We supply hardware to door makers and joiners, who want a quiet, long-lived hinge for the heavier doors in a house.
We need a ball-bearing butt hinge, let into the door's edge and the frame.

1. Doors weigh up to 30 kg and are up to 900 mm wide, with the top and bottom hinges at least 1.5 m apart. Any one hinge may have to carry the whole weight.
2. It must last 300,000 openings indoors, in house dust, without oiling, grinding or squeaking.
3. It must fit mortises that joiners already cut: square-cornered, for a leaf 101.6 mm high and 2.2 mm thick. The open hinge is 101.6 mm wide, with its axis in the middle.
4. Each leaf takes four number 9 flat-head wood screws (82° heads, about 9 mm across), flush. Joiners' jigs place them 25.4 mm apart in height, centred, alternately 19.8 and 11.1 mm from the leaf's outer edge. One jig, turned half round, serves both sides.
5. With the door shut, the gap between door edge and frame is even and between 1 and 2 mm.
6. The door must be able to swing at least 180° from shut.
7. The barrel may be at most 13 mm across, to clear the trim.
8. One stock item must suit left-hand and right-hand doors.
9. A fitter must be able to take the door off with hand tools, without unscrewing anything. No small pieces may fall out then, and the hinge must not come apart in use.
10. The door may lift or drop by no more than 0.5 mm on its hinge.
11. It should look like bright brass, to match the door handles.
12. Volume is 500,000 hinges a year.

We are a general hardware works with casting, machining, presswork, wire forming, moulding, heat treatment and finishing. Outside suppliers provide strip, bar, wire, extrusions, fasteners and bearing parts.

**Design reasoning**

## What the door does to one hinge

A 30 kg door weighs about 300 N, and one hinge must take all of it along the axis. The door's centre is 0.45 m from the hinges, so it also pulls the top hinge away from the frame and pushes the bottom one towards it: 300 × 0.45 / 1.5 = 90 N. I use 100 N.

Neither force is large. The difficulty is to carry the weight through rolling balls, inside a slim barrel, whichever way up the hinge is fitted.

## Five knuckles, two bearings

An odd number of knuckles gives both ends of the barrel to the same leaf. The frame leaf has the top, middle and bottom knuckles, and the door leaf has the two between. Either way up, the door then stands on a frame knuckle.

One bearing under the lower door knuckle would be enough for one hand of door. Turned over for the other hand, that hinge would grind steel on steel. Bearings in all four joints would fill 23 mm of the barrel, and small height errors would decide which of them carried anything. I use two, at the outer ends of the door knuckles. The lower one works and the upper one waits for the other hand.

The joints beside the middle knuckle must stay out of the load path. They have 0.45 mm each. With the door sunk 0.17 mm onto its lower bearing, the tighter one still has 0.28 mm.

## Bringing the leaves to a 1.6 mm gap

The mortise fixes the strip at 2.2 mm. Curled to a 7.0 mm bore, it makes a barrel 11.4 mm across. The inside bend radius is 1.6 thicknesses, which soft strip takes without cracking.

A plain curl would leave each leaf's face 3.5 mm from the axis, and the door would shut with a 7 mm gap. So each knuckle tab is first swaged back by 35° and then curled through 310°. The face now lies 0.8 mm from the axis, which gives parallel leaves 1.6 mm apart. The plate's inner edge stays 7 mm from the axis and clears the other leaf's knuckles by 1.3 mm, or about 1 mm at the notches' rounded corners.

The curl is open at its seam, so I check it in bending. If one door knuckle takes the whole side load, the moment is greatest where its tab meets the plate: 100 N × 7 mm = 700 N·mm. Over a section modulus of 14.3 mm³, that is 49 MPa. Soft DC01 strip yields at about 140 MPa or more. The weight bends the same tab in its own plane: 300 × 7 / 115 = 18 MPa.

Solid brass would give the look, but at a higher material cost. The leaves are DC01 steel, polished and brass plated.

## Screw holes in thin strip

A 9.4 mm countersink at 82° runs out through 2.2 mm strip if the hole is smaller than about 5.6 mm. A 7.0 mm hole leaves a land of 0.8 mm below the cone. The jig's pattern is the same on both leaves when one is turned half round, so they share one piercing layout.

## A thrust bearing inside the barrel's own wall

The space between bore and barrel is only 2.2 mm wide. Stock thrust bearings for a 7 mm bore start at about 13 mm across. That uses up the whole barrel limit with no shield round them, and their rings and balls come apart when the pin is drawn. I therefore make the races and buy only the balls.

Each bearing is 5.8 mm high: a 0.4 mm cup floor, two races of 2.2 mm, and 1.0 mm between them. Sixteen 1.5 mm balls run on an 8.7 mm circle with about 0.2 mm between neighbours. The space between the races is narrower than a ball, so none can drop into the bore.

The cup has three jobs:

- **Holding on.** A neck 7.58 mm across is pressed into a 7.5 mm seat in the door knuckle, so the bearing stays put when the pin is out. Bearings threaded loosely on the pin would fall to the floor.
- **Holding together.** The rim is rolled in over the free race's shoulder with 0.2 mm of play.
- **Keeping dust out and grease in.** The rim leaves 0.15 mm round the free race's boss.

The boss stands 0.2 mm out of the rim and rests on the frame knuckle, so the rim carries nothing. Allowing for the curl's open seam, the boss presses on the knuckle at about 300 N / 18 mm² = 17 MPa. The door knuckle presses on the cup at about 300 / 22 = 14 MPa.

## A pin that comes out when asked

A riveted pin would mean unscrewing a leaf to remove the door. This pin is loose. It is 6.75 mm in diameter, with 0.25 mm of play in the bores, and its head rests on the top knuckle. A 6 mm knurl, 7.09 mm over its crests, bites in that knuckle so that the pin does not turn or climb. The shank ends 2.6 mm inside the bottom knuckle, where a punch can drive it up.

Side load on the pin is slight. Even with all 100 N at one joint and 10.5 mm of shank unsupported, bending is 100 × 10.5 / 30.2 = 35 MPa.

## Processes for half a million a year

- **Leaves:** progressive die, from piercing to curling and sizing. Curling raises lips on the knuckle ends, so the ends are trimmed square afterwards. The door leaf's two seats are reamed straight from the curled bore.
- **Pin:** cold headed from C10C wire, knurled, brass plated. The shape has no undercut.
- **Cups:** drawn from 0.4 mm DC01, with rounded corners and a straight rim until filled. Brass could season-crack from the stresses that drawing leaves in it.
- **Races:** cold formed from 16MnCr5 with the groove coined in, then case hardened and blackened. The ring is 1.7 mm wide and 2.2 mm thick, too narrow for its thickness to blank cleanly.
- **Balls:** bought hardened, 16 million a year.

## Putting it together

All plating is finished before any grease goes in. A cup stands neck down on a guide pin and takes a floor race, grease, sixteen balls and the free race. Then its rim is rolled in. Each bearing is gauged while pressed together, and passes at 5.8 ± 0.05 mm high. One bearing is pressed into each outer end of the door leaf's knuckles. The door leaf slides sideways into the frame leaf, and the greased pin goes down through the barrel and is tapped home.

With the door off, the lower free race hangs 0.4 mm out of its cup. All of that length is chamfered, so on a tight hinge the frame knuckle lifts it as the leaves slide together.

## Check against the brief

1. **Load: to be tested.** The steel sections have ample margin. If the balls share the load evenly, each carries 300 / 16 = 19 N, with an estimated contact stress of 2,100 MPa.
2. **Life of 300,000 openings: to be tested.** The cup is a dust shield, not a seal. The boss's chamfer also ends right under the ball circle, so the free race is loaded at the edge of its support. The 17 MPa on the knuckle is only a mean, and the pressure at that edge must be worked out before release.
3. **Mortise and width: met,** 101.6 × 101.6 mm open and 2.2 mm thick.
4. **Screws: met,** with 9.4 mm countersinks on the jig's pattern.
5. **Shut gap: not yet shown.** It is 1.6 mm as drawn, and between 1.35 and 1.85 mm with the pin's play taken up either way. That leaves 0.15 mm for forming errors in the two leaves together, whose tolerance has to be settled. The door's pull can also make the gap up to 0.5 mm wider at the top hinge than at the bottom one; the buyer must say whether that is even enough.
6. **Swing: met.** The bare hinge folds about 130° past flat, so it has some 310° from shut.
7. **Barrel: met,** 11.4 mm.
8. **Either hand: met,** by turning the hinge over and putting the pin in from the new top.
9. **Door removal: met,** and the bearings stay whole on the door leaf. **Staying together: to be tested.** The knurl's bite is only 0.09 mm on the diameter and varies with the curled bore. If it wears loose, only the pin's weight holds it, and the pin can climb as the door swings. The bore's tolerance must be fixed, and the knurl sized to bite in the largest bore.
10. **Vertical play: met when new.** It is 66.6 − 54.66 − 2 × 5.8 = 0.34 mm, or about 0.28 mm after plating. Each of the two trimmed spans is held to ±0.03 mm, and the bearings' height to ±0.05 mm, which costs a gauge and some rejects. That gives 0.28 ± (2 × 0.03 + 2 × 0.05) = 0.12 to 0.44 mm, and at most 0.50 mm even if the plating took up nothing. A play of 0.40 mm, with bearings held only to ±0.08 mm, could reach 0.56 mm after plating. Wear comes on top, and is to be measured in the life test.
11. **Brass look: met, except for** a dark gap of 0.2 mm at the lower bearing and about 0.5 mm at the upper, where the blackened boss shows. This stays open: the buyer has to accept those lines, or the boss needs a brass-coloured finish.
12. **Volume: not yet shown.** The processes suit it, but a million bearings a year must be filled, rolled and gauged, and the cycle times for that are still to be worked out, and so are the costs.

design.py (build123d, millimetres) builds the pieces and their assembly, and ends with product, the parts list, where each made piece names the folder of its shop programs. Its other words: bodies: what moves as one, the first standing still; joins: how the copies of a body hold; joints: a tree, each at 0 in the pose drawn; holds_by: the pair that keeps a setting, or hand, or load; stops: copies that meet at the end of a range; order: each copy with the way it comes from, and how far; show: about six seconds of the product at work; stands: false if it is held, hung or bolted down; mounted: what a wall, door or bench holds; set: formed after fitting; comes_out: pulls right out; carries: the load of its use; yearly: how many are made in a year; spec: the ratings, loads, sizes and flows of such a product.

FILE: design.py
"""Ball-bearing butt hinge, 4 x 4 inch, square corners, loose pin."""
from math import atan, cos, degrees, isclose, radians, sin

from build123d import *


# Leaves: a 4 inch full-mortise pattern for number 9 wood screws
HEIGHT = 101.6
WIDTH = 50.8  # axis to outer edge
T = 2.2
INNER_EDGE = 7  # from the axis
CORNER_R = 0.8
NOTCH_R = 1
EDGE_R = 0.3  # round the barrel's ends and on along the back's edges, as tumbled and polished
HOLE_D = 7
SINK_D = 9.4
SINK_ANGLE = 82  # for inch flat heads
HOLE_PITCH = 25.4
HOLE_INSETS = (19.8, 11.1, 19.8, 11.1)  # from the outer edge
HOLES = [(WIDTH - inset, (row - 1.5) * HOLE_PITCH) for row, inset in enumerate(HOLE_INSETS)]

# Knuckles: each tab is swaged back, runs down a short ramp and curls round the pin
BARREL_D = 11.4
BORE = BARREL_D - 2 * T
CLOSED_GAP = 1.6  # between the parallel closed leaves
SWAGE_R = T
SWAGE_ANGLE = 35
CURL_ANGLE = 310  # leaves an open seam at the leaf's face
FACE = CLOSED_GAP / 2
BACK = FACE + T
SWAGE_SPAN = BARREL_D / 2 + SWAGE_R  # the middle radii of swage and curl together
RAMP = (BARREL_D / 2 - BACK - SWAGE_SPAN * (1 - cos(radians(SWAGE_ANGLE)))) / sin(radians(SWAGE_ANGLE))
SWAGE_X = SWAGE_SPAN * sin(radians(SWAGE_ANGLE)) + RAMP * cos(radians(SWAGE_ANGLE))

# The stack along the axis, from the middle of the leaves; the knuckles' ends are trimmed after curling
END_KNUCKLE = 17.5
MID_KNUCKLE = 18.3
BEARING_H = 5.8  # gauged to ±0.05, to keep the end play within 0.5
JOINT_GAP = 0.45  # each side of the middle knuckle, which must leave the load to the balls
END_PLAY = 0.34
END_Z = HEIGHT / 2 - END_KNUCKLE
SEAT_Z = END_Z - BEARING_H - END_PLAY / 2
JOINT_Z = MID_KNUCKLE / 2 + JOINT_GAP
FRAME_NOTCHES = [(-END_Z, -MID_KNUCKLE / 2), (MID_KNUCKLE / 2, END_Z)]
DOOR_NOTCHES = [(-HEIGHT / 2 - T, -SEAT_Z), (-JOINT_Z, JOINT_Z), (SEAT_Z, HEIGHT / 2 + T)]

# Seats for the bearings' necks, reamed straight from the curled bore
SEAT_D = 7.5
SEAT_DEPTH = 4.5
SEAT_MOUTH = 8

# Pin, greased; it goes in from either end, for either hand of door
HEAD_D = 10.8
HEAD_H = 2.6
HEAD_R = 1.1
PIN_D = BORE - 0.25
PIN_L = 99
KNURL_D = BORE + 0.09  # over the crests of a straight knurl that bites in the top knuckle
KNURL_L = 6
KNURL_LEAD = 1
TIP_D = 5.2
TIP_L = 2

# Bearing cup
CUP_T = 0.4
CUP_R = 0.4  # inside, at the floor and at the rim
NECK_D = SEAT_D + 0.08  # sized by the last draw, and pressed into the seat
NECK_L = 3
NECK_R = 0.2
RIM_RELIEF = 0.2  # the free race stands this far proud of the rim
RIM_PLAY = 0.2  # between the rim and the free race's shoulder

# Races and balls, packed with grease; the free race bears on the frame leaf by its boss
BALL_D = 1.5
BALLS = 16
RACE_PLAY = 0.1  # to the cup's wall
GROOVE_R = 0.8
GROOVE_DEPTH = 0.25
BOSS_D = 9.5
LEAD_IN = RIM_RELIEF + RIM_PLAY  # chamfers all of the boss that can hang out of the cup
BOSS_H = RIM_RELIEF + CUP_T + RIM_PLAY
SHOULDER_R = CUP_R - RACE_PLAY
RACE_D = BARREL_D - 2 * (CUP_T + RACE_PLAY)
RACE_H = (BEARING_H - CUP_T - BALL_D) / 2 + GROOVE_DEPTH
TRACK_R = (BORE + RACE_D) / 4

# Swing of the bare hinge from flat: forward until the outer edges meet, back until the leaves meet beside the barrel
SHUT = 180 + 2 * degrees(atan(FACE / WIDTH))
FOLDED_BACK = 2 * degrees(atan(BACK / INNER_EDGE)) - 180


def make_leaf(notches):
    """The pin's axis is z, the plate lies toward +x, and its countersunk face looks to -y."""
    with BuildPart() as leaf:
        with BuildSketch():
            with BuildLine():
                plate = Line((WIDTH, FACE + T / 2), (SWAGE_X, FACE + T / 2))
                swage = JernArc(plate @ 1, plate % 1, SWAGE_R + T / 2, -SWAGE_ANGLE)
                ramp = PolarLine(swage @ 1, RAMP, direction=swage % 1)
                JernArc(ramp @ 1, ramp % 1, (BORE + T) / 2, CURL_ANGLE)
            trace(line_width=T)
        extrude(amount=HEIGHT / 2, both=True)
        with BuildSketch(Plane.XZ):
            for low, high in notches:
                with Locations((0, (low + high) / 2)):
                    RectangleRounded(2 * INNER_EDGE, high - low, NOTCH_R)
        extrude(amount=BARREL_D, both=True, mode=Mode.SUBTRACT)
        corners = leaf.edges().filter_by(Axis.Y).filter_by(lambda e: abs(e.center().Z) > HEIGHT / 2 - CORNER_R)
        fillet(corners, CORNER_R)
        fillet(leaf.edges().filter_by(GeomType.CIRCLE).filter_by(lambda e: isclose(e.radius, BARREL_D / 2)), EDGE_R)
        with Locations(Plane.XZ.offset(-FACE)), Locations(*HOLES):
            CounterSinkHole(HOLE_D / 2, SINK_D / 2, counter_sink_angle=SINK_ANGLE)
    return leaf.part


def make_frame_leaf():
    return make_leaf(FRAME_NOTCHES)


def make_door_leaf():
    with BuildPart() as leaf:
        add(make_leaf(DOOR_NOTCHES))
        with Locations(Pos(Z=SEAT_Z), Pos(Z=-SEAT_Z) * Rot(X=180)):
            CounterSinkHole(SEAT_D / 2, SEAT_MOUTH / 2, SEAT_DEPTH, counter_sink_angle=90)
    return leaf.part


def make_pin():
    """The underside of the head is z = 0."""
    with BuildPart() as pin:
        with BuildSketch(Plane.XZ) as half:
            Polygon((0, -PIN_L), (TIP_D / 2, -PIN_L), (PIN_D / 2, TIP_L - PIN_L),
                    (PIN_D / 2, -KNURL_L - KNURL_LEAD), (KNURL_D / 2, -KNURL_L), (KNURL_D / 2, 0),
                    (HEAD_D / 2, 0), (HEAD_D / 2, HEAD_H), (0, HEAD_H), align=None)
            fillet(half.vertices().group_by(Axis.X)[-1], HEAD_R)
        revolve(axis=Axis.Z)
    return pin.part


def make_cup(closed=True):
    """The floor's outside is z = 0, with the neck below. The rim stands straight until the cup is filled."""
    bend = CUP_R + CUP_T / 2
    wall = BEARING_H - RIM_RELIEF - CUP_T - 2 * bend
    with BuildPart() as cup:
        with BuildSketch(Plane.XZ):
            with BuildLine():
                neck = PolarLine(((NECK_D - CUP_T) / 2, -NECK_L), NECK_L - NECK_R, 90)
                root = JernArc(neck @ 1, neck % 1, NECK_R + CUP_T / 2, -90)
                floor = Line(root @ 1, ((BARREL_D - CUP_T) / 2 - bend, CUP_T / 2))
                corner = JernArc(floor @ 1, floor % 1, bend, 90)
                if closed:
                    side = PolarLine(corner @ 1, wall, 90)
                    JernArc(side @ 1, side % 1, bend, 90)
                else:
                    PolarLine(corner @ 1, wall + radians(90) * bend, 90)
            trace(line_width=CUP_T)
        revolve(axis=Axis.Z)
        Hole(BORE / 2)  # the neck is ironed thinner, to clear the pin as the knuckles do
    return cup.part


def make_race(boss_h):
    """The back is z = 0, and the coined groove looks up."""
    with BuildPart() as race:
        with BuildSketch(Plane.XZ) as ring:
            with Locations((BORE / 2, boss_h)):
                Rectangle((RACE_D - BORE) / 2, RACE_H - boss_h, align=Align.MIN)
            fillet(ring.vertices().group_by(Axis.X)[-1].sort_by(Axis.Y)[0], SHOULDER_R)
            with Locations((TRACK_R, RACE_H - GROOVE_DEPTH + GROOVE_R)):
                Circle(GROOVE_R, mode=Mode.SUBTRACT)
            if boss_h:
                with Locations((BORE / 2, 0)):
                    Rectangle((BOSS_D - BORE) / 2, boss_h, align=Align.MIN)
                chamfer(ring.vertices().group_by(Axis.Y)[0].sort_by(Axis.X)[-1], LEAD_IN)
        revolve(axis=Axis.Z)
    return race.part


def make_floor_race():
    return make_race(0)


def make_free_race():
    return make_race(BOSS_H)


def make_ball():
    with BuildPart() as ball:
        Sphere(BALL_D / 2)
    return ball.part


if __name__ == "__main__":
    cup, floor_race, free_race, ball = make_cup(), make_floor_race(), make_free_race(), make_ball()
    door = Pos(Z=HEIGHT / 2)
    frame = door * Pos(Z=END_PLAY / 2)  # the door leaf has sunk onto the lower bearing
    bearings = [door * Pos(Z=-SEAT_Z) * Rot(X=180), door * Pos(Z=SEAT_Z)]
    balls = [Pos(Z=(CUP_T + BEARING_H) / 2) * place for place in PolarLocations(TRACK_R, BALLS)]
    assembly = Compound(children=[
        frame * make_frame_leaf(),  # Frame leaf-1
        door * Rot(Y=180) * make_door_leaf(),  # Door leaf-1
        frame * Pos(Z=HEIGHT / 2) * make_pin(),  # Pin-1
        *[bearing * cup for bearing in bearings],  # Bearing cup
        *[bearing * Pos(Z=CUP_T) * floor_race for bearing in bearings],  # Floor race
        *[bearing * Pos(Z=BEARING_H) * Rot(X=180) * free_race for bearing in bearings],  # Free race
        *[bearing * place * ball for bearing in bearings for place in balls],  # Ball
    ])


def bearing_group(name, number, mouth):
    """A cup is filled round a guide pin: floor race, greased balls, free race. Its rim is then rolled in."""
    balls = [f"Ball-{(number - 1) * BALLS + k + 1}" for k in range(BALLS)]
    filling = [[f"Floor race-{number}"], balls[::2], balls[1::2], [f"Free race-{number}"]]
    return {"group": name, "steps": [{"put": [f"Bearing cup-{number}"]},
                                     *[{"put": put, "from": mouth, "travel": 2 * BEARING_H} for put in filling]]}


UP, DOWN = [0, 0, 1], [0, 0, -1]
LEAVES = ["Door leaf-1", "Frame leaf-1"]
DOOR_WEIGHT = 300  # newtons; one hinge of the set may take it all
DOOR_PULL = 100  # newtons; the door's overhang on the upper hinge

product = {
    "name": "Ball-bearing butt hinge",
    "yearly": 500000,
    "pieces": {
        "Frame leaf": {"folder": "frame_leaf", "material": "steel DC01", "finish": "polished brass"},
        "Door leaf": {"folder": "door_leaf", "material": "steel DC01", "finish": "polished brass"},
        "Pin": {"folder": "pin", "material": "cold-heading steel C10C", "finish": "brass"},
        "Bearing cup": {"folder": "bearing_cup", "material": "steel DC01", "finish": "brass", "set": True},
        "Floor race": {"folder": "floor_race", "material": "case-hardening steel 16MnCr5", "finish": "blackened steel"},
        "Free race": {"folder": "free_race", "material": "case-hardening steel 16MnCr5", "finish": "blackened steel"},
        "Ball": {"bought": f"BALL {BALL_D}"},
    },
    "bodies": {
        # The races lie loose in their cups, and go with a leaf only by the friction of the load
        "frame": ["Frame leaf-1", "Free race-1", "Free race-2"],
        "door": ["Door leaf-1", "Bearing cup-1", "Bearing cup-2", "Floor race-1", "Floor race-2",
                 *[f"Ball-{k + 1}" for k in range(2 * BALLS)]],
        "pin": ["Pin-1"],
    },
    "joins": [["Bearing cup-1", "Door leaf-1", "press"],
              ["Bearing cup-2", "Door leaf-1", "press"]],
    "joints": [{"name": "swing", "type": "hinge", "on": "frame", "moves": "door",
                "at": [0, 0, HEIGHT / 2], "axis": UP, "holds_by": "hand", "range": [FOLDED_BACK, SHUT]},
               # The pin is tapped up from below to take the door off; its knurl holds it until then
               {"name": "draw", "type": "slide", "on": "frame", "moves": "pin", "at": [0, 0, HEIGHT], "axis": UP,
                "range": [0, PIN_L], "comes_out": True, "holds_by": ["Pin-1", "Frame leaf-1"]}],
    # The swing's stops are the bare hinge's; on a door, the frame and the wall stop it sooner
    "stops": [*[{"joint": "swing", "at": end, "between": LEAVES} for end in (FOLDED_BACK, SHUT)],
              {"joint": "draw", "at": 0, "between": ["Pin-1", "Frame leaf-1"]}],
    "order": [
        {"put": ["Frame leaf-1"]},
        bearing_group("lower bearing", 1, DOWN),
        bearing_group("upper bearing", 2, UP),
        {"group": "door side", "steps": [
            {"put": ["Door leaf-1"]},
            {"put": ["@lower bearing"], "from": DOWN, "travel": 2 * END_KNUCKLE},
            {"put": ["@upper bearing"], "from": UP, "travel": 2 * END_KNUCKLE}]},
        {"put": ["@door side"], "from": [-1, 0, 0], "travel": 2 * BARREL_D},
        {"put": ["Pin-1"], "from": UP, "travel": HEIGHT},
    ],
    "show": [{"move": {"swing": 180}, "seconds": 2}, {"move": {"swing": 90}, "seconds": 1.2},
             {"move": {"swing": -45}, "seconds": 1.8}, {"move": {"swing": 0}, "seconds": 1}],
    "carries": [{"on": ["Door leaf-1"], "newtons": DOOR_WEIGHT},
                {"on": ["Door leaf-1"], "newtons": DOOR_PULL, "way": [-1, 0, 0]}],
    "stands": False,
    # Four wood screws hold this leaf to the frame, and four the other to the door; they are left out
    "mounted": ["Frame leaf-1"],
    "spec": {"size": [2 * WIDTH, BARREL_D, HEIGHT + HEAD_H], "grams": 225},
}
